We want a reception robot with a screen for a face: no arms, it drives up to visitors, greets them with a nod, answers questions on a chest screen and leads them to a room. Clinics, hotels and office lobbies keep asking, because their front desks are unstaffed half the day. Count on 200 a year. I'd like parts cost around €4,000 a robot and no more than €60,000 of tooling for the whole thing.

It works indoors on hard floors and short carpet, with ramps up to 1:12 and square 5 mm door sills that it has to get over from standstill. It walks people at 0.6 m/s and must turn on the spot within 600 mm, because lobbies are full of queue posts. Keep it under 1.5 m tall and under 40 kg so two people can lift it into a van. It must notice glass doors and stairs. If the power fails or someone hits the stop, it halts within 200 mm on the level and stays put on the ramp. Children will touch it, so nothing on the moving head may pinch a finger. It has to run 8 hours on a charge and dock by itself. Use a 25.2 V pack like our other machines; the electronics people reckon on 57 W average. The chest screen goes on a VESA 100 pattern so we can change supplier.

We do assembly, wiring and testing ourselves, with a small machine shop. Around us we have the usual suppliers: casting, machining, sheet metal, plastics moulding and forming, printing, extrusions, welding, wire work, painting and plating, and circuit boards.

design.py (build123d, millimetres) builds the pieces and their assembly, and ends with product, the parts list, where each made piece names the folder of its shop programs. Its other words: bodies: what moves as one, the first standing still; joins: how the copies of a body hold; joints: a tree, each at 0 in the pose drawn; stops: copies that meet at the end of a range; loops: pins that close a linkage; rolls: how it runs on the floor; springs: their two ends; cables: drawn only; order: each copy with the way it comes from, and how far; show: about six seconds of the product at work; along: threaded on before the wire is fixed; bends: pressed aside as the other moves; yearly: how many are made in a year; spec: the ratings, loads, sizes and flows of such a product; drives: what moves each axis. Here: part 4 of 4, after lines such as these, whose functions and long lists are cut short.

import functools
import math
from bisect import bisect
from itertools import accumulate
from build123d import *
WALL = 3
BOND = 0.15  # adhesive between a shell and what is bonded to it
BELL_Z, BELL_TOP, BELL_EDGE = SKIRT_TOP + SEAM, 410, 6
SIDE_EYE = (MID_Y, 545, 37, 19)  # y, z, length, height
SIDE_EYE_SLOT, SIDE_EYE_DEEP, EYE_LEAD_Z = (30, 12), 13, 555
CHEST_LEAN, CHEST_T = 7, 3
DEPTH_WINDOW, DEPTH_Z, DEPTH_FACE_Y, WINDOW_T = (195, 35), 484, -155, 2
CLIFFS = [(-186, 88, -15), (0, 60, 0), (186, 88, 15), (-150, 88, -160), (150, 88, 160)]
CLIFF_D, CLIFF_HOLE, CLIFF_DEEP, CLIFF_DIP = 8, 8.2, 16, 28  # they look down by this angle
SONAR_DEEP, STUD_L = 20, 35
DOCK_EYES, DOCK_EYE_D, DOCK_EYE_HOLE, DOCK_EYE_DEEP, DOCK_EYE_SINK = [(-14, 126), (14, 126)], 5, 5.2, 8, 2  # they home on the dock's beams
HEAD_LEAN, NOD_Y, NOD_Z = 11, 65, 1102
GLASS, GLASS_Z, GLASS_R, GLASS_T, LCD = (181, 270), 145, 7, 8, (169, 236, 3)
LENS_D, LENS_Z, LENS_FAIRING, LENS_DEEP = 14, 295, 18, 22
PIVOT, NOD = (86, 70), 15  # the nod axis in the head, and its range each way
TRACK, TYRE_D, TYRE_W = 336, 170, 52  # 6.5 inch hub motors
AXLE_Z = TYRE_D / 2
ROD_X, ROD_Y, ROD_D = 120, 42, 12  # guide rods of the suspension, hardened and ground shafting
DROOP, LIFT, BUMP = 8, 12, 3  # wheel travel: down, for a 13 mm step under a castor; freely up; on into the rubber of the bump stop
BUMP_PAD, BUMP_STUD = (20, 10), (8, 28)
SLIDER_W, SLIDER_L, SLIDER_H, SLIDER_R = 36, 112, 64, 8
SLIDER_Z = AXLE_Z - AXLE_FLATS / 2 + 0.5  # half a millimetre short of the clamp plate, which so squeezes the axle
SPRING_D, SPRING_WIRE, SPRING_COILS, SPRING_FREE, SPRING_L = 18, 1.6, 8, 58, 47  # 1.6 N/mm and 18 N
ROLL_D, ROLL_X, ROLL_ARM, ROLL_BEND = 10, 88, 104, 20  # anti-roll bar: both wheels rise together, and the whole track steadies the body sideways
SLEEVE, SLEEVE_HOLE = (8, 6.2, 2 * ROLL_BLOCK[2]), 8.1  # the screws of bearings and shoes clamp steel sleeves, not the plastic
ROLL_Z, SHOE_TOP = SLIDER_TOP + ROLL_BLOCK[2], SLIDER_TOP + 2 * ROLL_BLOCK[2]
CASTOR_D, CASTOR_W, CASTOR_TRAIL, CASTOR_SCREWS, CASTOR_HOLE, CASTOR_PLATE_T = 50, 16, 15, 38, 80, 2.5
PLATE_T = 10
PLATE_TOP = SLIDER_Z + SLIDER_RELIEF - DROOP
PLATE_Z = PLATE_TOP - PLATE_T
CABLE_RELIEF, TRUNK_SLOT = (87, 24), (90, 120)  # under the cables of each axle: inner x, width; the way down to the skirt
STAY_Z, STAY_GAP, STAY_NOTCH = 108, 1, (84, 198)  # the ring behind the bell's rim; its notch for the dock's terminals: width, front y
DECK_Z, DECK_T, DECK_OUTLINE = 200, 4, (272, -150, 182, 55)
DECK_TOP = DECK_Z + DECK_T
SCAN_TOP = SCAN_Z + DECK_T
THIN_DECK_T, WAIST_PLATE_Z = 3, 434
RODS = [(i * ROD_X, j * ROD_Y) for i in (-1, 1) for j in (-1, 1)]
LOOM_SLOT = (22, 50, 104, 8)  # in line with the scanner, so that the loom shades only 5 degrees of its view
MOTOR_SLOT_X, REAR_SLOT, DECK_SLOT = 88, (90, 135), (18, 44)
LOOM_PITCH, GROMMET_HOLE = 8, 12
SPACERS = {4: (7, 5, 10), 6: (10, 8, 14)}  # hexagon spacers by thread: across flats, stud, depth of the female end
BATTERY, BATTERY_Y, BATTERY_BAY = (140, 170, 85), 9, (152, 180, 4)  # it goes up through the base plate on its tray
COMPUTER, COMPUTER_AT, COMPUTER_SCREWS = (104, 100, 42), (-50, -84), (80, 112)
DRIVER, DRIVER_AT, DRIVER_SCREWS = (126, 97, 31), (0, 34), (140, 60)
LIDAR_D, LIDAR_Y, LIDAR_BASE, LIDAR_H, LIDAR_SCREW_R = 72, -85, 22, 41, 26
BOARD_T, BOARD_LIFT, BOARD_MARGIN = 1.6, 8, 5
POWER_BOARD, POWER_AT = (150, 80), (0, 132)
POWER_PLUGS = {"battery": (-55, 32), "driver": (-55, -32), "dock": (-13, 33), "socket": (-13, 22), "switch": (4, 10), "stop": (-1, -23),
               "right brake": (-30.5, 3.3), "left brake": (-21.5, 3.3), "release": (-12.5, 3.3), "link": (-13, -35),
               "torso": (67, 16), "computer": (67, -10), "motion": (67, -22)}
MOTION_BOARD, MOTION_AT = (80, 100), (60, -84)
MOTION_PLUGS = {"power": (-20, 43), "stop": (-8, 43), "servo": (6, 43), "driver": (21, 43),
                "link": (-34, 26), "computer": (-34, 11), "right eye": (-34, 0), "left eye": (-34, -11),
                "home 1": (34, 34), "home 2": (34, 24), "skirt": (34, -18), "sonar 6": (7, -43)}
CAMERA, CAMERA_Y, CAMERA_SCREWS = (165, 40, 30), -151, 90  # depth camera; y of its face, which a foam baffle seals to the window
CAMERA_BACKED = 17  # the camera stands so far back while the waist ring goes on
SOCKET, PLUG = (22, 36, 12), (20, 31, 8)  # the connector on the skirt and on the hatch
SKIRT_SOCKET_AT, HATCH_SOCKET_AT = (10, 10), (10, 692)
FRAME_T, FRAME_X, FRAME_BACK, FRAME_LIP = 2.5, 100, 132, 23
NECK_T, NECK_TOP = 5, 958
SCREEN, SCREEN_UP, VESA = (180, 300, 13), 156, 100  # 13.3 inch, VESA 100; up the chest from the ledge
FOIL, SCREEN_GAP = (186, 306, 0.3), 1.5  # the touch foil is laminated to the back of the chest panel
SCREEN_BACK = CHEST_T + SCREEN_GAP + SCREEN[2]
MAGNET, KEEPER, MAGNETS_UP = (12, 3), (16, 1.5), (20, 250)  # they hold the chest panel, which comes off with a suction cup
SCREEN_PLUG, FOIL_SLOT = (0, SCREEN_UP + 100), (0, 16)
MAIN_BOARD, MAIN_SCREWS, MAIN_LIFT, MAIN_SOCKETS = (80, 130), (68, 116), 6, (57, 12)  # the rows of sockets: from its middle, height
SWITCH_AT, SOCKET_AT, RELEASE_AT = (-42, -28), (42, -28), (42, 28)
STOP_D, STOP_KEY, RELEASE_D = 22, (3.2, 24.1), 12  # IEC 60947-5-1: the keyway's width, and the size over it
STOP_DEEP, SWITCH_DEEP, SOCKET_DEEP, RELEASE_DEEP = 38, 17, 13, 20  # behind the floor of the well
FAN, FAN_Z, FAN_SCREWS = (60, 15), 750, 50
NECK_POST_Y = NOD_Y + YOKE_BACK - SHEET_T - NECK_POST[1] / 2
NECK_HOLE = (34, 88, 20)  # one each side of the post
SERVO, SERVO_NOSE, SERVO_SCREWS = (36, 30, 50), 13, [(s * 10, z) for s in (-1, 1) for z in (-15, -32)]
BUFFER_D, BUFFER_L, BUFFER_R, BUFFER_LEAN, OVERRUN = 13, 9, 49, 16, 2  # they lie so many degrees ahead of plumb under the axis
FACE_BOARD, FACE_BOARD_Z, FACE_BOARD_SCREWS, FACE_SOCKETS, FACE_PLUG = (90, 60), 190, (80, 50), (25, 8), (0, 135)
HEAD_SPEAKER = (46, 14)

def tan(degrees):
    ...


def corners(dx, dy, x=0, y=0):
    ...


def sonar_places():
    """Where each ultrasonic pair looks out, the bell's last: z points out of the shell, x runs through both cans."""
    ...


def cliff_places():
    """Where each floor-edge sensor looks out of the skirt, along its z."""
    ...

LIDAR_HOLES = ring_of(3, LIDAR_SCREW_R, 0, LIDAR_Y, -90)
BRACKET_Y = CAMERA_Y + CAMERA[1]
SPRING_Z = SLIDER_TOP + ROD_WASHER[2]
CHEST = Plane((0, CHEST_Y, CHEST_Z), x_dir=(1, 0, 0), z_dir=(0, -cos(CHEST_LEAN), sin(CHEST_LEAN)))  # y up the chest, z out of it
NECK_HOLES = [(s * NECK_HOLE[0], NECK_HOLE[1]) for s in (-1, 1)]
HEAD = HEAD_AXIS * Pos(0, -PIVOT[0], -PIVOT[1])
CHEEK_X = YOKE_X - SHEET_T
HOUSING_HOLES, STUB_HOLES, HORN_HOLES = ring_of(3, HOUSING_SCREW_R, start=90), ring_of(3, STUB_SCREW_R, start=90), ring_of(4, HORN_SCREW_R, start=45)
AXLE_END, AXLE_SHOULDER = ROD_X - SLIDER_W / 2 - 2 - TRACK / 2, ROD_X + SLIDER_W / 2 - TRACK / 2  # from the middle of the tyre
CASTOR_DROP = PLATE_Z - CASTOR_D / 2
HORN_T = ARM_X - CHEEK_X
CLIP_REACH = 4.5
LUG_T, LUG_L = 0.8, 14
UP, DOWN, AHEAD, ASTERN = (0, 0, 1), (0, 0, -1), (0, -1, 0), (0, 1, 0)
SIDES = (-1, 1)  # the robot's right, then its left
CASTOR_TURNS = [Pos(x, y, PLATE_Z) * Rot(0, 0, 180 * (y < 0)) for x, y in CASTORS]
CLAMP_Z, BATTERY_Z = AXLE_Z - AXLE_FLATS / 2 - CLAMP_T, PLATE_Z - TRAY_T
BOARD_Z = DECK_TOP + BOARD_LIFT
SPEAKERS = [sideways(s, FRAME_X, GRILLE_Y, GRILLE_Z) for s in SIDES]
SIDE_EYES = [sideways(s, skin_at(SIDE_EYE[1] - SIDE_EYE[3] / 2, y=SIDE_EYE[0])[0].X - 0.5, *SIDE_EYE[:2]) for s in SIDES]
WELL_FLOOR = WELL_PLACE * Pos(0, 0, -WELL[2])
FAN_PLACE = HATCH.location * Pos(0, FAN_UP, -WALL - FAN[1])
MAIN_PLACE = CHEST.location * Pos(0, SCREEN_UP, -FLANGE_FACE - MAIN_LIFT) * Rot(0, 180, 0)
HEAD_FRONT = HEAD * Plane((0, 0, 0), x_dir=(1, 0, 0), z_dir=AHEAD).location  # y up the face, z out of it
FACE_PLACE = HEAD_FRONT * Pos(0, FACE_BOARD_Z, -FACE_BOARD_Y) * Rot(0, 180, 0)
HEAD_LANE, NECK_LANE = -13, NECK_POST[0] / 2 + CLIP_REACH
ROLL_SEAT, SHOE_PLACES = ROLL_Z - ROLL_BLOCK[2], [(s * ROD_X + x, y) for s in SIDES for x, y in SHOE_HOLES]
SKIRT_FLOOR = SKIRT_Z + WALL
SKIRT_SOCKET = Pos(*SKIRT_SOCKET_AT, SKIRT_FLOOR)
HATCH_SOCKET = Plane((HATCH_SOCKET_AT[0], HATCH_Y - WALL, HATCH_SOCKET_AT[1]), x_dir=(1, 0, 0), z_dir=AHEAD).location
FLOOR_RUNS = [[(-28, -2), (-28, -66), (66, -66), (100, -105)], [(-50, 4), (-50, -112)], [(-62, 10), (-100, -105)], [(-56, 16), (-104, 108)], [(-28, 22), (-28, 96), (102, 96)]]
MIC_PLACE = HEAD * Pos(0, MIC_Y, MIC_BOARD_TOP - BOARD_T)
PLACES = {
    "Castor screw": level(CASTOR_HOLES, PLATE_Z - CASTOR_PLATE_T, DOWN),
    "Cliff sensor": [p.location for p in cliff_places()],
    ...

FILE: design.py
# ================================================================ Cables

def cable(d, *points, first="base", last="base", finish="black rubber"):
    """A cable along straight runs, with bends of over three diameters' radius; its first bend belongs to the first body, its last to the last."""
    points = [Vector(p.position if isinstance(p, Location) else p) for p in points]
    ways = [(b - a).normalized() for a, b in zip(points, points[1:])]
    through = [(points[0], ways[0])]
    for corner, before, after in zip(points[1:], ways, ways[1:]):
        reach = 3.3 * d * tan(before.get_angle(after) / 2)
        through += [(corner - before * reach, before), (corner + after * reach, after)]
    through.append((points[-1], ways[-1]))
    bodies = [first if k < 3 and first != "base" or k == 0 else last if k >= len(through) - 3 else "base" if first != last else first for k in range(len(through))]
    return {"d": d, "finish": finish, "through": [[body, [round(v, 2) for v in p], [round(v, 4) for v in way]] for body, (p, way) in zip(bodies, through)]}


def rising(x, y, z, top):
    return [(x, y, z), (x, y, top)]


def power_plug(name, top, dx=0):
    return rising(POWER_AT[0] + POWER_PLUGS[name][0] + dx, POWER_AT[1] + POWER_PLUGS[name][1], BOARD_Z + BOARD_T, top)


def motion_plug(name, top):
    return rising(MOTION_AT[0] + MOTION_PLUGS[name][0], MOTION_AT[1] + MOTION_PLUGS[name][1], BOARD_Z + BOARD_T, top)


def computer_plug(dx, top):
    return rising(COMPUTER_AT[0] + dx, COMPUTER_AT[1] + COMPUTER[1] / 2 - 6, DECK_TOP + COMPUTER[2], top)


def loom(side, row, low, high):
    """Up one lane of the slots behind the scanner: rows of two lanes, counted from the front."""
    return rising(side * LOOM_PITCH / 2, LOOM_SLOT[1] + (row + 1) * LOOM_PITCH - 1, low, high)


def lead(place, x, y, z, length):
    """From a terminal of a placed part, straight out along that part's z."""
    place = place.location if isinstance(place, Plane) else place
    return [place * Pos(x, y, z), place * Pos(x, y, z + length)]


def main_socket(x, row, length):
    return lead(MAIN_PLACE, -x, row * MAIN_SOCKETS[0], MAIN_SOCKETS[1], length)


def face_socket(x, row, length):
    return lead(FACE_PLACE, -x, row * FACE_SOCKETS[0], FACE_SOCKETS[1], length)


def back(points):
    return points[::-1]


def panel_lead(x, up, deep):
    """Forward from the terminals of a part in the switch well."""
    return back(lead(WELL_FLOOR, x, up, -deep, PANEL_LEAD_Y - WELL_FLOOR.position.Y + deep))


def from_astern(k, plug):
    """Up the left rear slot of the deck and forward to the motion board; each lead arches over the one before."""
    top = 246 + 6 * k
    return [*rising(REAR_SLOT[0], REAR_SLOT[1] - 15 + 6 * k, 186 - 5 * k, top), *back(motion_plug(plug, top))]


def over_floor(run, side):
    """One lead of a pair, from past its clip to the skirt's socket; side 1 lies left of the run as it leaves the socket."""
    points = [Vector(x, y, SKIRT_FLOOR + CLIP_REACH) for x, y in [(SKIRT_SOCKET_AT[0] - SOCKET[0], FLOOR_RUNS[run][0][1]), *FLOOR_RUNS[run]]]
    ways = [(b - a).normalized() for a, b in zip(points, points[1:])]
    points[-1] += ways[-1] * 18
    mitres = [(a + b) / (1 + a.dot(b)) for a, b in zip(ways[:1] + ways, ways + ways[-1:])]
    return back([p + Vector(-m.Y, m.X) * side * 1.5 for p, m in zip(points, mitres)])


def sonar_lead(k, s):
    """Along the back of a skirt sensor's board, toward the robot's side s."""
    way = math.copysign(1, s * SONARS[k].x_dir.X)
    return [SONARS[k].from_local_coords((way * x, 0, 2 - SONAR_DEEP)) for x in (5, 32)]


def at_hatch(k, s):
    """Down lane k of seven into the hatch's connector: its socket (s = -1) or its plug."""
    end = HATCH_SOCKET * Pos(PLUG[0] / 2 if s > 0 else -SOCKET[0], 13.5 - 4.5 * k, SOCKET[2] / 2)
    (x, y, z), lane = end.position, 120 - 5 * k
    return [(x + 18 * s, lane, BOW_TOP - 5 * k), (x + 18 * s, lane, z), (x + 18 * s, y, z), end]


def up_to_hatch(k, side, row, low):
    """Up the loom, past the plug and down to it: this bow lets the hatch come out 150 before the plug is pulled."""
    return [*loom(side, row, low, BOW_TOP - 5 * k), *at_hatch(k, 1)]


def in_the_head(*points):
    return [HEAD * Pos(p) for p in points]


BATTERY_PLUG, TERMINAL_Z, PANEL_LEAD_Y = (30, BATTERY_Y - 72, BATTERY_Z + BATTERY[2]), DECK_TOP + 21, 80
SONARS, CLIFF_LEADS = sonar_places(), [lead(p, 0, 0, -CLIFF_DEEP, -16 if x else -10) for p, (x, _, _) in zip(cliff_places(), CLIFFS)]
DECK_BACK, LOOP_Z, BOW_TOP = DECK_OUTLINE[2] + 5, SKIRT_FLOOR + 10, 775
SERVO_END = (CHEEK_X - SERVO[0] / 2, NOD_Y, NOD_Z + SERVO_NOSE - SERVO[2])
FAN_LEADS = ((0, -1, "red rubber"), (1, 1, "black rubber"))
HEAD_LEAD = {"first": "head", "last": "head"}

CABLES = [
    # 25.2 V
    cable(7, *rising(*BATTERY_PLUG, 178), (45, 70, 178), *rising(-REAR_SLOT[0], REAR_SLOT[1] - 3, 178 - 6, 280), *back(power_plug("battery", 280)),
          finish="red rubber"),  # long enough to let the battery down and unplug it
    cable(7, *power_plug("driver", 278), (-95, 62, 278), (-95, 62, TERMINAL_Z), (-DRIVER[0] / 2, 62, TERMINAL_Z), finish="red rubber"),
    *(cable(3, lug * Pos(-LUG_L, 0, 2.2), lug * Pos(x, 0, 2.2), *rising(x, DECK_BACK + 2, 160, 255), *back(power_plug("dock", 255, dx)), finish=finish)
      for lug, x, dx, finish in zip(PLACES["Ring terminal"], (-34, -27), (-2.5, 2.5), ("red rubber", "black rubber"))),
    cable(4, *power_plug("socket", 300), *up_to_hatch(2, -1, 5, 350)),
    cable(4, *power_plug("switch", 290), *up_to_hatch(3, 1, 5, 340)),
    cable(4, *power_plug("stop", 250), *up_to_hatch(5, 1, 4, 310)),
    cable(3, *power_plug("release", 280), *up_to_hatch(4, -1, 4, 335)),
    # On the hatch, from its socket
    *(cable(d, *back(at_hatch(k, -1)), *panel_lead(*at, deep)) for k, d, at, deep in (
        (2, 4, SOCKET_AT, SOCKET_DEEP), (3, 4, SWITCH_AT, SWITCH_DEEP), (4, 3, RELEASE_AT, RELEASE_DEEP), (5, 4, (5, 0), STOP_DEEP), (6, 4, (-5, 0), STOP_DEEP))),
    *(cable(1.5, *lead(FAN_PLACE, -dx, -FAN[0] / 2 + 3, 0, -23 - 5 * k), *at_hatch(k, -1)[1:], finish=finish) for k, dx, finish in FAN_LEADS),
    # Hub motors: phases, Hall sensors and encoder, and the brake's pair, each with a bow for the wheel's travel
    *(cable(6, (s * (TRACK / 2 + AXLE_END), 0, AXLE_Z), (s * 79, 0, AXLE_Z), (s * 79, 45, 125), (s * MOTOR_SLOT_X, 8, 175), (s * MOTOR_SLOT_X, 8, TERMINAL_Z),
            (s * DRIVER[0] / 2, 8, TERMINAL_Z), first=f"{side} carrier") for s, side in zip(SIDES, ("right", "left"))),
    *(cable(3, (s * (TRACK / 2 + AXLE_END), 5.5, AXLE_Z), (s * 89, 5.5, AXLE_Z), (s * 89, 55, 125), *rising(s * MOTOR_SLOT_X, 19, 175, 246), (s * 40, 90, 246),
            *back(power_plug(f"{side} brake", 246)), first=f"{side} carrier") for s, side in zip(SIDES, ("right", "left"))),
    # 12 V
    cable(4, *power_plug("computer", 280), *back(computer_plug(24, 280))),
    cable(4, *power_plug("motion", 262), *back(motion_plug("power", 262))),
    cable(5, *power_plug("torso", 290), (30, 81, 325), *loom(1, 3, 355, 640), (14, 74, 700), *back(main_socket(14, -1, 50))),
    cable(4, *motion_plug("stop", 296), (20, 72, 305), *up_to_hatch(6, 1, 2, 345)),
    # Buses
    cable(4, *motion_plug("driver", 256), *back(rising(DRIVER[0] / 2 - 8, DRIVER_AT[1] - DRIVER[1] / 2 + 6, DECK_TOP + DRIVER[2], 256))),
    cable(3, *motion_plug("computer", 268), *back(computer_plug(44, 268))),
    cable(4, *motion_plug("link", 256), *back(power_plug("link", 256))),
    cable(4, *motion_plug("servo", 290), (36, 62, 312), *loom(1, 1, 355, 600), (26, 56, 680), (26, 56, 880), *rising(*NECK_HOLES[1], 925, 970),
          *rising(NECK_LANE + 3, NECK_HOLE[1], 1000, 1040), *back(rising(*SERVO_END, SERVO_END[2] - 9))),
    cable(5, *computer_plug(-12, 290), (-28, 73, 305), *loom(-1, 2, 350, 650), *back(main_socket(-10, -1, 55)), finish="blue rubber"),
    cable(4, *computer_plug(4, 300), *loom(-1, 0, 340, DEPTH_Z), (0, BRACKET_Y + 40, DEPTH_Z), (0, BRACKET_Y, DEPTH_Z)),
    cable(3, *computer_plug(34, 320), (0, -18, 360), (0, -18, SCAN_TOP + 10), (0, LIDAR_Y + LIDAR_D / 2, SCAN_TOP + 10)),
    # Range sensors: those of the skirt end in its socket, and one cable of 20 cores, with a loop for a drop of 200, goes on from there
    cable(3, *sonar_lead(0, -1), (-118, -130, 58), *over_floor(2, 1)),
    cable(3, *sonar_lead(1, -1), (-52, -154, 56), *over_floor(1, -1)),
    cable(3, *sonar_lead(2, 1), (118, -134, 58), *over_floor(0, -1)),
    cable(3, *sonar_lead(3, -1), (-104, 162, 54), *over_floor(3, -1)),
    cable(3, *sonar_lead(4, 1), (104, 162, 54), (128, 112, 48), *over_floor(4, 1)),
    cable(3, *CLIFF_LEADS[0], (-165, -108, 56), *over_floor(2, -1)),
    cable(3, *CLIFF_LEADS[1], (-25, -150, 72), (-46, -150, 56), *over_floor(1, 1)),
    cable(3, *CLIFF_LEADS[2], (165, -108, 56), *over_floor(0, 1)),
    cable(3, *CLIFF_LEADS[3], (-140, 126, 56), *over_floor(3, 1)),
    cable(3, *CLIFF_LEADS[4], (142, 112, 56), *over_floor(4, -1)),
    cable(6, *(SKIRT_SOCKET * Pos(PLUG[0] / 2 + x, 0, SOCKET[2] / 2) for x in (0, 26)), (46, -45, LOOP_Z), (TRUNK_SLOT[0], -45, LOOP_Z),
          *rising(TRUNK_SLOT[0], TRUNK_SLOT[1] + 10, LOOP_Z, 110), *from_astern(4, "skirt")),
    cable(3, *lead(SONARS[5], 0, 0, -SONAR_DEEP, -20), *back(motion_plug("sonar 6", 290))),
    *(cable(3, *lead(eye, 0, 0, -DOCK_EYE_DEEP, -35), (40, 120 + 10 * k, 168), *from_astern(k, f"home {k + 1}")) for k, eye in enumerate(PLACES["Dock eye"])),
    *(cable(3, *lead(eye, 0, 0, 0.6 - SIDE_EYE_DEEP, -10), (s * 110, SIDE_EYE[0], EYE_LEAD_Z), (s * 70, SIDE_EYE[0], EYE_LEAD_Z), *back(loom(s, s < 0, 362, EYE_LEAD_Z)),
            (s * 16, 40, 322), *back(motion_plug(f"{side} eye", 312 + 4 * s))) for s, side, eye in zip(SIDES, ("right", "left"), SIDE_EYES)),
    # Torso
    *(cable(3, *lead(speaker, 0, 0, 0, -35), *back(main_socket(22 * s, -1, 25))) for s, speaker in zip(SIDES, SPEAKERS)),
    *(cable(1.5, *main_socket(dx, -1, 25), (30 + 4 * k, 15, 860 - 8 * k), *at_hatch(k, 1), finish=finish) for k, dx, finish in FAN_LEADS),
    cable(5, *lead(CHEST, 10, SCREEN_PLUG[1], -SCREEN_BACK, -42), *back(main_socket(10, 1, 22))),
    cable(1.5, *lead(CHEST, 0, 2, -CHEST_T - FOIL[2], -60), CHEST.location * Pos(-40, 45, -70), *back(main_socket(5, -1, 14))),  # long enough to lay the chest panel aside
    # Through the neck, close by the nod axis
    cable(6, *main_socket(HEAD_LANE, 1, 55), *rising(*NECK_HOLES[0], 905, 965), *rising(-NECK_LANE, NECK_POST_Y, 996, 1072),
          (HEAD_LANE, NOD_Y + 6, NOD_Z + 12), *back(face_socket(HEAD_LANE, -1, 34)), last="head"),
    # Inside the head: all are plugged in from behind before the rear shell closes, and its own leads have a loop to spare for that
    cable(3, *lead(HEAD_FRONT, 14, FACE_PLUG[1], -GLASS_T + BOND, -65), *back(face_socket(14, -1, 35)), **HEAD_LEAD),
    cable(3, *lead(HEAD_FRONT, 0, LENS_Z, -LENS_DEEP, -18), *in_the_head((0, 45, 255), (0, 70, 240)), *back(face_socket(0, 1, 32)), **HEAD_LEAD),
    cable(3, *lead(MIC_PLACE, 0, 0, 0, -25), *in_the_head((10, 122, 240), (10, 122, 200), (10, 85, 195)), *back(face_socket(10, 1, 28)), **HEAD_LEAD),
    *(cable(3, *lead(speaker, 0, 0, -HEAD_SPEAKER[1], -14), *in_the_head((s * 66, 122, 245), (s * 30, 122, 245)), *back(face_socket(22 * s, 1, 30)), **HEAD_LEAD)
      for s, speaker in zip(SIDES, PLACES["Head speaker"])),
]


# ================================================================ The product

def made(material, finish, folder=None):
    return {"material": material, "finish": finish, "folder": folder}


def unit(name, finish, grams, material="ABS", threads=()):
    return {"bought": name, "finish": finish, "material": material, "grams": grams, **({"threads": list(threads)} if threads else {})}


def tapped(d, places, way, depth, male=False):
    pitch = {3: 0.5, 4: 0.7, 6: 1, 8: 1.25, RELEASE_D: 1, STOP_D: 1}[d]
    return [{"male": male, "d": d, "pitch": pitch, "from": list(p), "to": [a + b * depth for a, b in zip(p, way)]} for p in places]


def spacer_unit(d, length):
    flats, stud, depth = SPACERS[d]
    return unit(f"hexagon spacer M{d} x {length:g}, male and female", "zinc steel", round(0.006 * flats ** 2 * length), "steel",
                tapped(d, [(0, 0, 0)], DOWN, stud, male=True) + tapped(d, [(0, 0, length)], DOWN, depth))


def grommet_unit(hole, sheet, grams):
    return unit(f"rubber grommet for a hole of {' x '.join(map(str, hole))} mm in {sheet} mm sheet", "black rubber", grams, "rubber")


def edging_unit(sheet):
    return unit(f"rubber grommet strip for {sheet} mm sheet, 140 long", "black rubber", 4, "rubber")


WHITE, BLACK = "#f2f3f3 paint", "#141416 plastic"
DECK, FRAME, STEEL, BAR = "aluminium 6061-T6", "aluminium 5052-H32", "steel DC01", "aluminium 6061-T6"
HUB_MOTOR = "brushless hub motor 6.5 inch, 24 V 150 W, 5 N m rated, 12 N m peak, with spring-applied brake 2 N m, Hall sensors, encoder and sealed ball bearings"
BUMP_STOP = f"adjustable rubber stop {BUMP_PAD[0]} x {BUMP_PAD[1]} on a stud M{BUMP_STUD[0]} x {BUMP_STUD[1]}"
CASTOR = "swivel castor, 50 mm polyurethane wheel, 40 kg"
SERVO_UNIT = "bus servo 12 V 20 W, 350:1 steel gearbox, 1.5 N m rated, 4.4 N m peak, with absolute encoder"
LIDAR = "laser scanner (lidar), 360 degrees, 12 m, 5 V 2 W"
CONNECTOR = "latching connector pair 2 x 10, 3 mm pitch, 5 A, its socket on a self-adhesive mount"
FACE = "face touch display 181 x 270, 12 V 4 W"

PIECES = {
    "Skirt": made("ABS", BLACK), "Bell": made("ABS", WHITE), "Wheel cover": made("ABS", WHITE), "Slit liner": made("ABS", BLACK),
    "Waist ring": made("ABS", WHITE), "Left torso half": made("ABS", WHITE), "Right torso half": made("ABS", WHITE), "Hatch": made("ABS", WHITE),
    "Chest panel": made("acrylic", "smoked black plastic"), "Camera window": made("acrylic", "smoked black plastic"),
    "Neck liner": made("ABS", BLACK), "Head bezel": made("ABS", WHITE), "Head rear shell": made("ABS", WHITE),
    "Window surround": made("PA12", WHITE), "Sonar window": made("PA12", BLACK), "Dock block": made("PA12", BLACK), "Switch well": made("PA12", "yellow paint"),
    "Left front rail": made("PA12", "grey plastic"), "Right front rail": made("PA12", "grey plastic"),
    "Left back rail": made("PA12", "grey plastic"), "Right back rail": made("PA12", "grey plastic"),
    "Left shell bracket": made("PA12", "grey plastic"), "Right shell bracket": made("PA12", "grey plastic"),
    "Lower seam plate": made("PA12", "grey plastic"), "Upper seam plate": made("PA12", "grey plastic"),
    "Service door": made("PA12", WHITE), "Door frame": made("PA12", "grey plastic"),
    "Microphone duct": made("PA12", "grey plastic"), "Microphone gasket": made("foam", "black foam"), "Window lens": made("acrylic", "clear"),
    "Dock strip": made("brass C260", "brass"),
    "Base plate": made("mild steel S235", "zinc steel"), "Axle clamp": made("mild steel S235", "zinc steel"),
    "Battery tray": made(STEEL, "zinc steel"), "Battery strap": made(STEEL, "zinc steel"), "Battery pad": made("foam", "black foam"),
    "Wheel carrier": made(BAR, "aluminium"), "Guide rod": made("hardened shaft steel", "steel"), "Wheel spring": made("stainless steel 304", "stainless steel"),
    "Main post": made(BAR, "aluminium"), "Slit post": made("free-cutting steel 11SMnPb30", "blackened steel"), "Waist spacer": made(BAR, "aluminium"),
    "Electronics deck": made(DECK, "aluminium"), "Scanner deck": made(DECK, "aluminium"), "Waist plate": made(FRAME, "black paint"), "Torso plate": made(FRAME, "aluminium"),
    "Camera bracket": made(FRAME, "aluminium"), "Left side frame": made(FRAME, "aluminium"), "Right side frame": made(FRAME, "aluminium"),
    "Screen carrier": made(FRAME, "aluminium"), "Neck plate": made(DECK, "aluminium"), "Head carrier": made(FRAME, "aluminium"),
    "Neck yoke": made(STEEL, "blackened steel"), "Head bracket": made(STEEL, "blackened steel"),
    "Neck post": made(BAR, "aluminium"), "Stop post": made("free-cutting steel 11SMnPb30", "blackened steel"),
    "Bearing housing": made(BAR, "aluminium"), "Stub axle": made("stainless steel 303", "stainless steel"),
    "Power board": made("FR4", "green plastic"), "Motion board": made("FR4", "green plastic"),
    "Anti-roll bar": made("steel C45", "blackened steel"), "Bar bearing": made("acetal (POM)", "black plastic"), "Bar shoe": made("acetal (POM)", "black plastic"),
    "Rim stay": made(FRAME, "aluminium"), "Camera baffle": made("foam", "black foam"),
    "Neck cover": made("ABS", BLACK), "Hood filler": made("PA12", BLACK), "Chin guard": made("PA12", WHITE),
}
for name, piece in PIECES.items():
    piece["folder"] = name.lower().replace(" ", "_").replace("-", "_")

PIECES |= {
    "Hub motor stator": unit(HUB_MOTOR, "steel", 1400, "steel"),
    "Hub motor brake": unit(HUB_MOTOR, "steel", 400, "steel"),
    "Hub motor rotor": unit(HUB_MOTOR, "dark grey paint", 1050, "aluminium"),
    "Tyre": unit(HUB_MOTOR, "black rubber", 450, "rubber"),
    "Castor plate": unit(CASTOR, "zinc steel", 85, "steel"),
    "Castor fork": unit(CASTOR, "zinc steel", 70, "steel"),
    "Castor wheel": unit(CASTOR, "#5a4030 plastic", 35, "TPU"),
    "Guide bush": unit("linear ball bushing LM12LUU, 12 x 21 x 57", "steel", 80, "steel"),
    "Rod washer": unit("thick washer DIN 7349 M6, 17 x 6.4 x 3", "zinc steel", 5, "steel"),
    "Screw sleeve": unit("spacer sleeve {} x {} x {}".format(*SLEEVE), "zinc steel", 3, "steel"),
    "Bump stop stud": unit(BUMP_STOP, "zinc steel", 15, "steel", tapped(BUMP_STUD[0], [(0, 0, 2)], UP, BUMP_STUD[1], male=True)),
    "Bump stop rubber": unit(BUMP_STOP, "black rubber", 4, "rubber"),
    "Battery": unit("lithium-ion battery 25.2 V 20 Ah with protection board, thermistor and XT60 socket", "#2468c8 plastic", 3800),
    "Navigation computer": unit("fanless navigation computer 12 V 12 W", "dark grey paint", 650, "aluminium"),
    "Wheel driver": unit("two-channel hub motor servo driver 24 V, 15 A a channel, RS-485", "black paint", 430, "aluminium"),
    "Lidar base": unit(LIDAR, BLACK, 130, threads=tapped(3, [(x, y - LIDAR_Y, 0) for x, y in LIDAR_HOLES], UP, 8)),
    "Lidar head": unit(LIDAR, BLACK, 60),
    "Cliff sensor": unit("time-of-flight floor-edge sensor with a narrow beam, 8 mm barrel, 5 V 0.1 W", "#202024 plastic", 3),
    "Ultrasonic sensor": unit("ultrasonic range sensor, two 16 mm cans, 3.3 V 0.05 W", "#303034 plastic", 9),
    "Dock eye": unit("infrared dock receiver 38 kHz, 5 mm barrel, 5 V 0.01 W", "#202024 plastic", 1),
    "Side range sensor": unit("infrared range sensor with window, 5 V 0.15 W", BLACK, 8),
    "Depth camera": unit("USB depth camera 165 x 40 x 30, 5 V 2.4 W", BLACK, 300, threads=tapped(3, [(s * CAMERA_SCREWS / 2, 0, 0) for s in SIDES], AHEAD, 8)),
    "Chest screen": unit("open-frame display 13.3 inch 1920 x 1080, 700 cd/m2, 12 V 10 W", BLACK, 950, "steel", tapped(4, [(x, y, 0) for x, y in corners(VESA, VESA)], UP, 7)),
    "Touch foil": unit("self-adhesive projected capacitive touch foil 13.3 inch, for overlays to 6 mm of acrylic, USB 5 V 0.3 W", "clear", 30, "PET"),
    "Panel keeper": unit(f"self-adhesive steel keeper disc {KEEPER[0]} x {KEEPER[1]}", "blackened steel", 2, "steel"),
    "Main board": unit("Android main board with audio amplifier, 12 V 7 W", "green plastic", 130, "FR4"),
    "Face board": unit("display controller board with USB hub and audio amplifier, 12 V 2 W", "green plastic", 35, "FR4"),
    "Microphone ring": unit("ring of 6 microphones, USB 5 V 0.5 W", "green plastic", 15, "FR4"),
    "Speaker": unit("boxed speaker 4 ohm 10 W", BLACK, 220),
    "Head speaker": unit("boxed speaker 8 ohm 2 W with a self-adhesive rim", BLACK, 28),
    "Fan": unit("fan 60 x 15, 12 V 1 W", BLACK, 40),
    "Emergency stop button": unit("latching emergency stop button 22 mm, two normally closed contacts, 24 V 3 A", "#d02020 plastic", 50,
                                  threads=tapped(STOP_D, [(0, 0, 0)], DOWN, 14, male=True)),
    "Button nut": unit("panel nut M22 x 1", BLACK, 2, "PA6", tapped(STOP_D, [(0, 0, 0)], UP, 5)),
    "Main switch": {"bought": "SWITCH rocker"},
    "Charge socket": {"bought": "JACK 5.5x2.1"},
    "Socket nut": {"bought": "ISO4035 M8x1"},
    "Brake release button": unit("momentary push button 12 mm, 24 V 2 A", BLACK, 8, threads=tapped(RELEASE_D, [(0, 0, 0)], DOWN, 14, male=True)),
    "Release nut": {"bought": "ISO4035 M12x1"},
    "Nod servo": unit(SERVO_UNIT, "dark grey paint", 110, "aluminium", tapped(3, [(0, y, z) for y, z in SERVO_SCREWS], (-1, 0, 0), 6)),
    "Servo horn": unit(SERVO_UNIT, "aluminium", 10, "aluminium", tapped(3, [(x, y, HORN_T) for x, y in HORN_HOLES], DOWN, 6)),
    "Bearing outer ring": {"bought": "BEARING 698"},
    "Bearing inner ring": {"bought": "BEARING 698"},
    "Nod buffer": unit(f"stop roller {BUFFER_D} x {BUFFER_L}, polyurethane on a steel sleeve, for M6", "black rubber", 4, "steel"),
    "Cable clip": unit("self-adhesive cable clip for 6 mm", BLACK, 1, "PA6"),
    "Ring terminal": unit("crimp ring terminal M3, 1.5 mm2", "zinc steel", 1, "copper"),
    "Frame grommet": grommet_unit([GROMMET_HOLE], FRAME_T, 1), "Neck grommet": grommet_unit(NECK_HOLE[2:], NECK_T, 2),
    "Deck grommet": grommet_unit(DECK_SLOT, DECK_T, 2), "Plate grommet": grommet_unit(DECK_SLOT, PLATE_T, 3),
    "Cover socket": unit(CONNECTOR, BLACK, 8, "PA6"), "Cover plug": unit(CONNECTOR, BLACK, 5, "PA6"),
    "Scanner deck grommet": edging_unit(DECK_T), "Loom grommet": edging_unit(THIN_DECK_T),
    "Head camera": unit("USB barrel camera 14 mm, 5 V 0.8 W", "#101014 plastic", 8),
    "Face display frame": unit(FACE, "#101014 plastic", 260),
    "Face display panel": unit(FACE, "#3f74e0 plastic", 240, "glass"),
    "Skirt spacer": spacer_unit(4, PLATE_Z - SKIRT_FLOOR), "Bell spacer": spacer_unit(4, BELL_TOP - WALL - SCAN_TOP),
    "Bar spacer": spacer_unit(6, ROLL_SEAT - PLATE_TOP), "Stay spacer": spacer_unit(6, STAY_Z - PLATE_TOP),
}

STANDARD = {  # screws that clamp only metal take medium thread lock; those that pass through plastic have a nylon patch
    "ISO7380 M3x6": ["Board screw", "Main board screw", "Head board screw", "Servo screw", "Horn screw"],
    "ISO7380 M3x8": ["Camera screw", "Housing screw", "Stub screw", "Head screw", "Well screw", "Door screw", "Seam screw", "Guard screw"],
    "ISO7380 M3x10": ["Scanner screw"], "ISO7380 M3x25": ["Fan screw", "Neck cover screw"],
    "ISO7380 M4x8": ["Unit screw", "Bracket screw", "Screen screw", "Carrier screw", "Liner screw", "Head carrier screw"],
    "ISO7380 M4x10": ["Strap screw", "Skirt screw", "Ring screw", "Speaker screw", "Neck screw"],
    "ISO7380 M4x12": ["Bell screw", "Back rail screw"], "ISO7380 M4x16": ["Rail screw", "Shell bracket screw"], "ISO7380 M4x35": ["Hatch screw"],
    "ISO7380 M5x8": ["Castor screw"], "ISO7380 M5x12": ["Yoke screw"], "ISO7380 M6x12": ["Stay screw"], "ISO7380 M6x20": ["Buffer screw"],
    "ISO7380 M6x30": ["Bar screw", "Shoe screw"], "ISO4762 M5x10": ["Foot screw"], "ISO4762 M6x20": ["Post foot screw"],
    "ISO4762 M6x16": ["Post screw", "Neck post screw", "Rod screw"], "ISO4762 M6x25": ["Clamp screw"], "ISO4762 M6x110": ["Waist bolt"],
    "CLINCH M3": ["Head nut", "Stub nut"], "CLINCH M4": ["Bracket nut", "Ring nut", "Frame nut", "Head bracket nut"], "CLINCH M5": ["Foot nut"],
    "STANDOFF M3x8": ["Main standoff", "Head standoff"], "STANDOFF M3x12": ["Board standoff"],
    "STUD M3x35": ["Dock stud"], "ISO4032 M3": ["Dock nut"], "ISO10511 M3": ["Fan nut"], "ISO4032 M8": ["Bump nut"],
    "INSERT M3x6": ["Well insert", "Door insert", "Seam insert", "Bezel insert", "Duct insert", "Neck cover insert", "Guard insert"],
    "ISO7089 M12": ["Spring washer"], "DIN6799 10": ["Rod clip"], "MAGNET 12x3": ["Panel magnet"],
}
PIECES |= {name: {"bought": size} for size, names in STANDARD.items() for name in names}
PIECES["Liner screw"]["finish"] = "blackened steel"  # sunk in the floor of the black pocket


def copies(name, first=1, last=None):
    return [f"{name}-{k}" for k in range(first, (last or len(PLACES[name])) + 1)]


def joined(names, base, how):
    return [[name, base, how] for name in names]


def put(names, way=None, travel=30):
    names = [names] if isinstance(names, str) else names
    return {"put": names, **({"from": list(way), "travel": travel} if way else {})}


def group(name, *steps):
    return {"group": name, "steps": list(steps)}


def fit(name, first=1, last=None, travel=30, back=False):
    """Steps that bring these copies in, each along its own axis."""
    ways = {}
    for copy, place in zip(copies(name, first, last), PLACES[name][first - 1:]):
        ways.setdefault(tuple(round(v * (-1 if back else 1), 4) + 0.0 for v in place.z_axis.direction), []).append(copy)
    return [put(names, way, travel) for way, names in ways.items()]


SIDE_NAMES = {-1: "right", 1: "left"}
CHEST_OUT, CHEST_IN = tuple(CHEST.z_dir), tuple(-CHEST.z_dir)
FACE_OUT, FACE_IN, FACE_DOWN = tuple(HEAD_FRONT.z_axis.direction), tuple(-HEAD_FRONT.z_axis.direction), tuple(-HEAD.z_axis.direction)
RIGHT, LEFT = (-1, 0, 0), (1, 0, 0)
FRAME_NUTS = len(PLACES["Frame nut"]) // 2


def wheel_steps(k, s):
    return [group(f"{SIDE_NAMES[s]} wheel unit",
                  put(f"Wheel carrier-{k}"),
                  *fit("Guide bush", 2 * k - 1, 2 * k, 65),
                  put([f"Hub motor stator-{k}", f"Hub motor brake-{k}", f"Hub motor rotor-{k}", f"Tyre-{k}"], (s, 0, 0), 60),
                  put(f"Axle clamp-{k}", DOWN), *fit("Clamp screw", 4 * k - 3, 4 * k)),
            put(f"@{SIDE_NAMES[s]} wheel unit", UP, 200)]


def frame_steps(k, s):
    side = SIDE_NAMES[s]
    return [group(f"{side} frame", put(f"{side.title()} side frame-1"), *fit("Frame nut", FRAME_NUTS * (k - 1) + 1, FRAME_NUTS * k, 8), *fit("Frame grommet", k, k),
                  put(f"Speaker-{k}", (s, 0, 0)), *fit("Speaker screw", 2 * k - 1, 2 * k)),
            put(f"@{side} frame", UP)]


def half_steps(k, s):
    """The right half brings the seam plates."""
    side = SIDE_NAMES[s]
    rail = group(f"{side} rail", put(f"{side.title()} front rail-1"), *fit("Panel magnet", 2 * k - 1, 2 * k))
    plates = [step for n, name in enumerate(("Lower", "Upper"), 1) if s < 0
              for step in (group(f"seam plate {n}", put(f"{name} seam plate-1"), put([f"Seam insert-{n}", f"Seam insert-{n + 2}"], ASTERN)),
                           put(f"@seam plate {n}", AHEAD), *fit("Seam screw", n, n))]
    return [group(f"{side} half", put(f"{side.title()} torso half-1"), rail, put(f"@{side} rail", (-s, 0, 0), 160),
                  put(f"{side.title()} back rail-1", AHEAD, 40), put(f"{side.title()} shell bracket-1", ASTERN), put(f"Side range sensor-{k}", (s, 0, 0)), *plates),
            put(f"@{side} half", (s, 0, 0), 180)]


ORDER = [
    put("Base plate-1"),
    *(put([f"Castor plate-{k}", f"Castor fork-{k}", f"Castor wheel-{k}"], DOWN) for k in (1, 2, 3)), *fit("Castor screw"),
    *fit("Skirt spacer"), put(copies("Guide rod", 1, 4), UP), *fit("Rod washer", 1, 4), *fit("Rod screw", 1, 4),
    put("Plate grommet-1", UP), *fit("Stay spacer"), *fit("Bar spacer"), *wheel_steps(1, -1), *wheel_steps(2, 1), put("Rim stay-1", UP, 110), *fit("Stay screw"),
    group("anti-roll bar", put("Anti-roll bar-1"), put("Bar shoe-1", RIGHT), put("Bar shoe-2", LEFT)),
    put(copies("Bar bearing", 1, 2), UP), put("@anti-roll bar", UP, 70), *fit("Bar bearing", 3, 4),
    *fit("Screw sleeve"), *fit("Bar screw", travel=40), *fit("Shoe screw", travel=40),
    *fit("Spring washer", 1, 4, 70), put(copies("Wheel spring", 1, 4), UP, 70), *fit("Spring washer", 5, 8), put(copies("Rod clip"), RIGHT, 20),
    group("deck", put("Electronics deck-1"), *fit("Board standoff", back=True), *fit("Deck grommet"),
          *(step for k in (1, 2) for step in (group(f"bump stop {k}", put([f"Bump stop stud-{k}", f"Bump stop rubber-{k}"]), put(f"Bump nut-{k}", UP)),
                                              put(f"@bump stop {k}", DOWN))), *fit("Bump nut", 3, 4),
          put("Power board-1", UP), put("Motion board-1", UP), *fit("Board screw"),
          put("Navigation computer-1", UP), put("Wheel driver-1", UP), *fit("Unit screw")),
    put("@deck", UP), *fit("Rod washer", 5, 8), *fit("Rod screw", 5, 8),
    put(copies("Main post", 1, 4), UP, 200), *fit("Post foot screw"),
    group("scanner", put("Scanner deck-1"), put("Scanner deck grommet-1", UP), put(copies("Slit post", 1, 4), UP), *fit("Post screw", 5, 8),
          put(["Lidar base-1", "Lidar head-1"], UP), *fit("Scanner screw"), *fit("Bell spacer")),
    put("@scanner", UP), *fit("Post screw", 1, 4),
    group("battery", put("Battery tray-1"), put("Battery-1", UP, 60),
          *(step for k in (1, 2) for step in (group(f"strap {k}", put(f"Battery strap-{k}"), put(f"Battery pad-{k}", DOWN, 100)), put(f"@strap {k}", UP, 100)))),
    put("@battery", DOWN, 170), *fit("Strap screw"),
    group("skirt", put("Skirt-1"), *(put(f"Ultrasonic sensor-{k + 1}", tuple(-p.z_dir)) for k, p in enumerate(sonar_places()[:-1])), *fit("Cliff sensor"),
          put(["Cover socket-1", "Cover plug-1"], UP), put(copies("Cable clip", 2), UP)),
    put("@skirt", DOWN, 110), *fit("Skirt screw"),
    group("bell", put("Bell-1"), put("Wheel cover-1", RIGHT), put("Wheel cover-2", LEFT), put("Sonar window-1", AHEAD), put("Ultrasonic sensor-6", ASTERN),
          put("Dock block-1", ASTERN), *fit("Dock eye"), put("Door frame-1", AHEAD, 40), *fit("Door insert"),
          *(step for k in (1, 2) for step in (group(f"strip {k}", put(f"Dock strip-{k}"), put(f"Dock stud-{k}", ASTERN, 40)), put(f"@strip {k}", ASTERN, 45))),
          *fit("Dock nut", 1, 2), *fit("Ring terminal"), *fit("Dock nut", 3, 4)),
    put("@bell", UP, 380), put("Slit liner-1", UP, 40), *fit("Bell screw"),
    group("waist", put("Waist plate-1"), *fit("Bracket nut"), *fit("Loom grommet", 1, 1),
          group("camera", put("Camera bracket-1"), put("Depth camera-1", AHEAD), *fit("Camera screw")), put("@camera", UP)),
    put("@waist", UP), put(copies("Waist spacer", 1, 4), UP),
    group("torso plate", put("Torso plate-1"), *fit("Ring nut"), *fit("Foot nut"), *fit("Loom grommet", 2, 2)),
    put("@torso plate", UP), *fit("Waist bolt", travel=120),
    put("Waist ring-1", UP, 120) | {"aside": {copy: [0, CAMERA_BACKED, 0] for copy in ("Camera bracket-1", "Depth camera-1", *copies("Camera screw"))}},
    *fit("Ring screw"), *fit("Bracket screw"), put("Window surround-1", AHEAD, 40),
    group("window", put("Camera window-1"), *fit("Window lens"), put("Camera baffle-1", ASTERN)), put("@window", AHEAD),
    *frame_steps(1, -1), *frame_steps(2, 1), *fit("Foot screw"),
    group("neck plate", put("Neck plate-1"), *fit("Neck grommet")),
    put("@neck plate", UP, 50), *fit("Neck screw"),
    group("screen", put("Screen carrier-1"), *fit("Main standoff", back=True), put("Main board-1", CHEST_IN), *fit("Main board screw"),
          put("Chest screen-1", CHEST_OUT), *fit("Screen screw")),
    put("@screen", CHEST_OUT, 60), *fit("Carrier screw"),
    *half_steps(1, -1), *half_steps(2, 1), *fit("Rail screw"), *fit("Back rail screw"), *fit("Shell bracket screw"), *fit("Seam screw", 3, 4),
    group("chest panel", put("Chest panel-1"), put("Touch foil-1", CHEST_IN), *fit("Panel keeper", back=True)),
    put("@chest panel", CHEST_OUT, 60),
    group("liner", put("Neck liner-1"), put(copies("Hood filler"), AHEAD)), put("@liner", UP, 220), *fit("Liner screw"),
    group("head",
          put("Neck yoke-1"),
          group("idler", put("Bearing housing-1"), put(["Bearing outer ring-1", "Bearing inner ring-1"], RIGHT)), put("@idler", UP, 50), *fit("Housing screw"),
          put("Stop post-1", AHEAD), group("neck post", put("Neck post-1"), put("Cable clip-1", RIGHT)), put("@neck post", DOWN, 70), *fit("Yoke screw"),
          group("head bracket", put("Head bracket-1"), *fit("Stub nut"), *fit("Head bracket nut")), put("@head bracket", FACE_OUT, 70),
          put("Stub axle-1", RIGHT), *fit("Stub screw"),  # pressed while the servo's place is free for an anvil behind the inner ring
          {"put": ["Nod servo-1", "Servo horn-1"], "path": [[-10, 0, 0], [0, 0, 70]]}, *fit("Servo screw"), *fit("Horn screw"), *fit("Nod buffer"), *fit("Buffer screw"),
          group("neck cover", put("Neck cover-1"), *fit("Neck cover insert")), put("@neck cover", AHEAD, 130), *fit("Neck cover screw"),
          group("head carrier", put("Head carrier-1"), *fit("Head nut"), *fit("Head standoff", back=True, travel=12), put("Face board-1", FACE_IN), *fit("Head board screw", 1, 4),
                group("chin guard", put("Chin guard-1"), *fit("Guard insert")), put("@chin guard", FACE_IN), *fit("Guard screw")),
          put("@head carrier", FACE_OUT, 120), *fit("Head carrier screw"),
          group("bezel", put("Head bezel-1"), *fit("Bezel insert"), put("Head camera-1", FACE_OUT), put(["Face display frame-1", "Face display panel-1"], FACE_OUT)),
          put("@bezel", FACE_OUT, 60), *fit("Head screw", 1, 4),
          group("rear shell", put("Head rear shell-1"), *fit("Head speaker", back=True),
                group("microphones", put("Microphone duct-1"), *fit("Duct insert"), put("Microphone gasket-1", FACE_DOWN), put("Microphone ring-1", FACE_DOWN),
                      *fit("Head board screw", 5, 8)), put("@microphones", FACE_DOWN)),
          put("@rear shell", FACE_IN, 160), *fit("Head screw", 5, 8, 80)),
    {"put": ["@head"], "path": [[0, -4, 0], [0, 0, 260]]}, *fit("Neck post screw"),
    group("hatch", put("Hatch-1"),
          group("well", put("Switch well-1"), *fit("Well insert"), put("Emergency stop button-1", ASTERN, 70), put("Button nut-1", AHEAD, 45), put("Main switch-1", ASTERN, 50),
                put("Charge socket-1", ASTERN, 50), put("Socket nut-1", AHEAD), put("Brake release button-1", ASTERN, 50), put("Release nut-1", AHEAD)),
          put("@well", AHEAD), *fit("Well screw"), put("Fan-1", AHEAD), *fit("Fan screw"), *fit("Fan nut"), put(["Cover socket-2", "Cover plug-2"], AHEAD)),
    put("@hatch", ASTERN, 100), *fit("Hatch screw", travel=45),
    put("Service door-1", ASTERN), *fit("Door screw"),
]

BODIES, STOPS, LOOPS, SPRINGS = {"base": ["Base plate-1"], "anti-roll bar": ["Anti-roll bar-1"]}, [], [], []
JOINTS = [{"name": "anti-roll bar", "type": "hinge", "on": "base", "moves": "anti-roll bar", "at": [0, -ROLL_ARM, ROLL_Z], "axis": LEFT,
           "range": [math.degrees(math.asin(travel / ROLL_ARM)) for travel in (-DROOP, LIFT + BUMP)]}]  # taken as rigid: it twists by 1 mm under 25 N
for k, s in enumerate(SIDES, 1):
    side = SIDE_NAMES[s]
    BODIES[f"{side} carrier"] = [f"Wheel carrier-{k}", f"Hub motor stator-{k}", f"Hub motor brake-{k}", f"Axle clamp-{k}", *copies("Guide bush", 2 * k - 1, 2 * k),
                                 *copies("Spring washer", 2 * k - 1, 2 * k), *copies("Clamp screw", 4 * k - 3, 4 * k),
                                 f"Bar shoe-{k}", *copies("Shoe screw", 2 * k - 1, 2 * k), *copies("Screw sleeve", 2 * k - 1, 2 * k)]
    BODIES[f"{side} wheel"] = [f"Hub motor rotor-{k}", f"Tyre-{k}"]
    JOINTS += [{"name": f"{side} suspension", "type": "slide", "on": "base", "moves": f"{side} carrier", "at": [s * ROD_X, 0, SLIDER_Z + SLIDER_H / 2], "axis": UP,
                "range": [-DROOP, LIFT + BUMP]},
               {"name": f"{side} wheel", "type": "hinge", "on": f"{side} carrier", "moves": f"{side} wheel", "at": [s * TRACK / 2, 0, AXLE_Z], "axis": LEFT}]
    STOPS += [{"joint": f"{side} suspension", "at": -DROOP, "between": [f"Wheel carrier-{k}", "Base plate-1"]},
              {"joint": f"{side} suspension", "at": LIFT + BUMP, "between": [f"Bar shoe-{k}", f"Bump stop rubber-{k}"]}]
    LOOPS.append({"between": [f"{side} carrier", "anti-roll bar"], "type": "slot", "at": [s * ROD_X, 0, ROLL_Z], "axis": LEFT, "along": ASTERN})
for k, (x, y) in enumerate(RODS, 1):
    SPRINGS.append({"copy": f"Wheel spring-{k}", "from": [f"{SIDE_NAMES[x / ROD_X]} carrier", [x, y, SPRING_Z]], "to": ["base", [x, y, SPRING_Z + SPRING_L]]})
for k, turn in enumerate(CASTOR_TURNS, 1):
    BODIES[f"castor fork {k}"], BODIES[f"castor wheel {k}"] = [f"Castor fork-{k}"], [f"Castor wheel-{k}"]
    JOINTS += [{"name": f"castor swivel {k}", "type": "hinge", "on": "base", "moves": f"castor fork {k}", "at": tuple((turn * Pos(0, 0, -8)).position), "axis": UP},
               {"name": f"castor wheel {k}", "type": "hinge", "on": f"castor fork {k}", "moves": f"castor wheel {k}",
                "at": tuple((turn * Pos(0, CASTOR_TRAIL, -CASTOR_DROP)).position), "axis": LEFT}]
BODIES["head"] = [f"{name}-1" for name in ("Head bracket", "Servo horn", "Stub axle", "Bearing inner ring", "Head carrier", "Face board", "Microphone ring", "Head rear shell",
                                           "Microphone duct", "Microphone gasket", "Head bezel", "Head camera", "Face display frame", "Face display panel", "Chin guard")]
BODIES["head"] += [copy for name in ("Horn screw", "Stub screw", "Stub nut", "Head bracket nut", "Head nut", "Head standoff", "Bezel insert", "Duct insert", "Head speaker",
                                        "Head board screw", "Head carrier screw", "Head screw", "Guard insert", "Guard screw") for copy in copies(name)]
JOINTS.append({"name": "nod", "type": "hinge", "on": "base", "moves": "head", "at": [0, NOD_Y, NOD_Z], "axis": LEFT, "range": [-NOD, NOD]})

product = {
    "name": "Reception and guide service robot with screen face",
    "yearly": 200,
    "pieces": PIECES,
    "bodies": BODIES,
    "joins": [
        *(join for k in (1, 2) for join in joined(copies("Guide bush", 2 * k - 1, 2 * k), f"Wheel carrier-{k}", "glue")),  # retaining compound
        # Self-clinching nuts, standoffs and studs: the sheet flows into their groove, which isn't drawn
        *joined(copies("Board standoff"), "Electronics deck-1", "press"), *joined(copies("Bracket nut"), "Waist plate-1", "press"),
        *joined(copies("Ring nut") + copies("Foot nut"), "Torso plate-1", "press"),
        *joined(copies("Frame nut", 1, FRAME_NUTS), "Right side frame-1", "press"), *joined(copies("Frame nut", FRAME_NUTS + 1), "Left side frame-1", "press"),
        *joined(copies("Main standoff"), "Screen carrier-1", "press"), *joined(copies("Stub nut") + copies("Head bracket nut"), "Head bracket-1", "press"),
        *joined(copies("Head nut") + copies("Head standoff"), "Head carrier-1", "press"), *([f"Dock stud-{k}", f"Dock strip-{k}", "press"] for k in (1, 2)),
        # Inserts are knurled, and melted in
        *joined(copies("Well insert"), "Switch well-1", "press"), *joined(copies("Door insert"), "Door frame-1", "press"),
        *joined(copies("Bezel insert"), "Head bezel-1", "press"), *joined(copies("Duct insert"), "Microphone duct-1", "press"),
        *joined(copies("Neck cover insert"), "Neck cover-1", "press"), *joined(copies("Guard insert"), "Chin guard-1", "press"),
        *joined(copies("Seam insert")[::2], "Lower seam plate-1", "press"), *joined(copies("Seam insert")[1::2], "Upper seam plate-1", "press"),
        ["Bearing outer ring-1", "Bearing housing-1", "press"], ["Bearing inner ring-1", "Stub axle-1", "press"],  # seats K7 and j6, drawn size on size
        ["Main switch-1", "Switch well-1", "snap"],
        *([keeper, magnet, "magnet"] for keeper, magnet in zip(copies("Panel keeper"), copies("Panel magnet"))),
        # Held by adhesive tape
        *([f"Battery pad-{k}", f"Battery strap-{k}", "glue"] for k in (1, 2)), ["Cable clip-1", "Neck post-1", "glue"],
        *joined(["Cover socket-1", *copies("Cable clip", 2)], "Skirt-1", "glue"), ["Cover socket-2", "Hatch-1", "glue"], ["Camera baffle-1", "Camera window-1", "glue"],
        ["Camera window-1", "Window surround-1", "glue"], ["Face display frame-1", "Head bezel-1", "glue"], ["Microphone gasket-1", "Microphone duct-1", "glue"],
        *joined(["Touch foil-1", *copies("Panel keeper")], "Chest panel-1", "glue"), *joined(copies("Head speaker"), "Head rear shell-1", "glue"),
        # Methacrylate adhesive
        *joined(copies("Ultrasonic sensor", 1, 5) + copies("Cliff sensor"), "Skirt-1", "glue"), *joined(copies("Dock eye"), "Dock block-1", "glue"),
        *joined(["Wheel cover-1", "Wheel cover-2", "Sonar window-1", "Ultrasonic sensor-6", "Dock block-1", "Door frame-1"], "Bell-1", "glue"),
        ["Window surround-1", "Waist ring-1", "glue"], *joined(copies("Window lens"), "Camera window-1", "glue"),
        ["Head camera-1", "Head bezel-1", "glue"], ["Microphone duct-1", "Head rear shell-1", "glue"], *joined(copies("Hood filler"), "Neck liner-1", "glue"),
        *joined(copies("Panel magnet", 1, 2), "Right front rail-1", "glue"), *joined(copies("Panel magnet", 3, 4), "Left front rail-1", "glue"),
        *joined(["Right front rail-1", "Right back rail-1", "Right shell bracket-1", "Side range sensor-1"], "Right torso half-1", "glue"),
        *joined(["Left front rail-1", "Left back rail-1", "Left shell bracket-1", "Side range sensor-2"], "Left torso half-1", "glue"),
    ],
    "joints": JOINTS,
    "stops": STOPS,
    "loops": LOOPS,
    "springs": SPRINGS,
    "bends": [[f"Bump stop rubber-{k}", f"Bar shoe-{k}"] for k in (1, 2)],
    "drives": [
        *({"joint": f"{SIDE_NAMES[s]} wheel", "by": [f"Hub motor stator-{k}", f"Hub motor rotor-{k}"], "rated": 5, "peak": 12, "speed": 404, "brake": True}
          for k, s in enumerate(SIDES, 1)),
        {"joint": "nod", "by": ["Nod servo-1", "Servo horn-1"], "rated": 1.5, "peak": 4.4, "speed": 60, "brake": False},
    ],
    "rolls": {"along": AHEAD, "wheels": [["right wheel", "Tyre-1"], ["left wheel", "Tyre-2"], *([f"castor wheel {k}", f"Castor wheel-{k}"] for k in (1, 2, 3))]},
    # Rails and what hangs on them:
    #   25.2 V, 15 A peak: battery > 20 A fuse > 30 A relay on the power board > wheel driver > a cable with phases, Hall and encoder wires to each hub motor
    #   25.2 V, 3 A: 5 A fuse > main switch > both converters, and the stop button's first contact
    #   25.2 V, 2 A peak: that contact > a transistor that the controller switches > 0.2 A PTC > 15 ohm > wheel driver; the controller closes the relay
    #       only once this has charged the driver to within 3 V, and gives up after half a second
    #   25.2 V, 0.5 A: that contact > a transistor that the controller switches > the relay's coil and both wheel brakes, so a stop cuts the drives and drops the brakes;
    #       a driver that stays live after a stop shows a welded relay. The release button frees the brakes while it is held, also with the main switch off
    #   29.4 V, 3 A in: dock strips and charge socket, each > its own 5 A fuse and diode > battery; the controller reads both, and doesn't drive with the cord in
    #   12 V, 5 A (base converter): navigation computer, which feeds lidar and depth camera over USB; motion board
    #   12 V, 2.3 A stalled: motion board > the stop button's second contact > nod servo; the controller reads this rail to know of a stop
    #   12 V, 5 A (torso converter): main board, which feeds chest screen, touch foil, speakers, fan and the face board with its display, camera, speakers and microphones
    #   5 V, 1 A and 3.3 V, 0.3 A (motion board): floor-edge, side and ultrasonic sensors and the dock receivers, each on an input of its own
    #   RS-485 from the motion board: wheel driver and nod servo
    "cables": CABLES,
    # Service: the door in the bell gives the main fuse, the battery's plug and the plugs of both boards. The skirt comes down on its cable's loop and has one plug;
    # with it off, battery and castors come out downward. The hatch comes out on its loop and has one plug too: it gives the main board, the torso's plugs,
    # and the two screws under the neck plate that free the head with its servo. The chest panel lifts off its magnets for the screen and the torso halves.
    "order": ORDER,
    "show": [
        {"move": {"roll": 500, "castor swivel 1": 180}, "seconds": 1.8},
        {"move": {"nod": NOD}, "seconds": 0.8},
        {"move": {"nod": -NOD}, "seconds": 1.2},
        {"move": {"nod": 0}, "seconds": 0.6},
        {"move": {"roll": 0, "castor swivel 1": 0, "castor swivel 2": 180, "castor swivel 3": -180}, "seconds": 1.8},
    ],
    "spec": {"size": [456, 426, 1350], "grams": 36000,
             "volts": 25.2, "watts": 57, "run_hours": 8, "mates": [["Screen carrier-1", "VESA 100"]]},
}
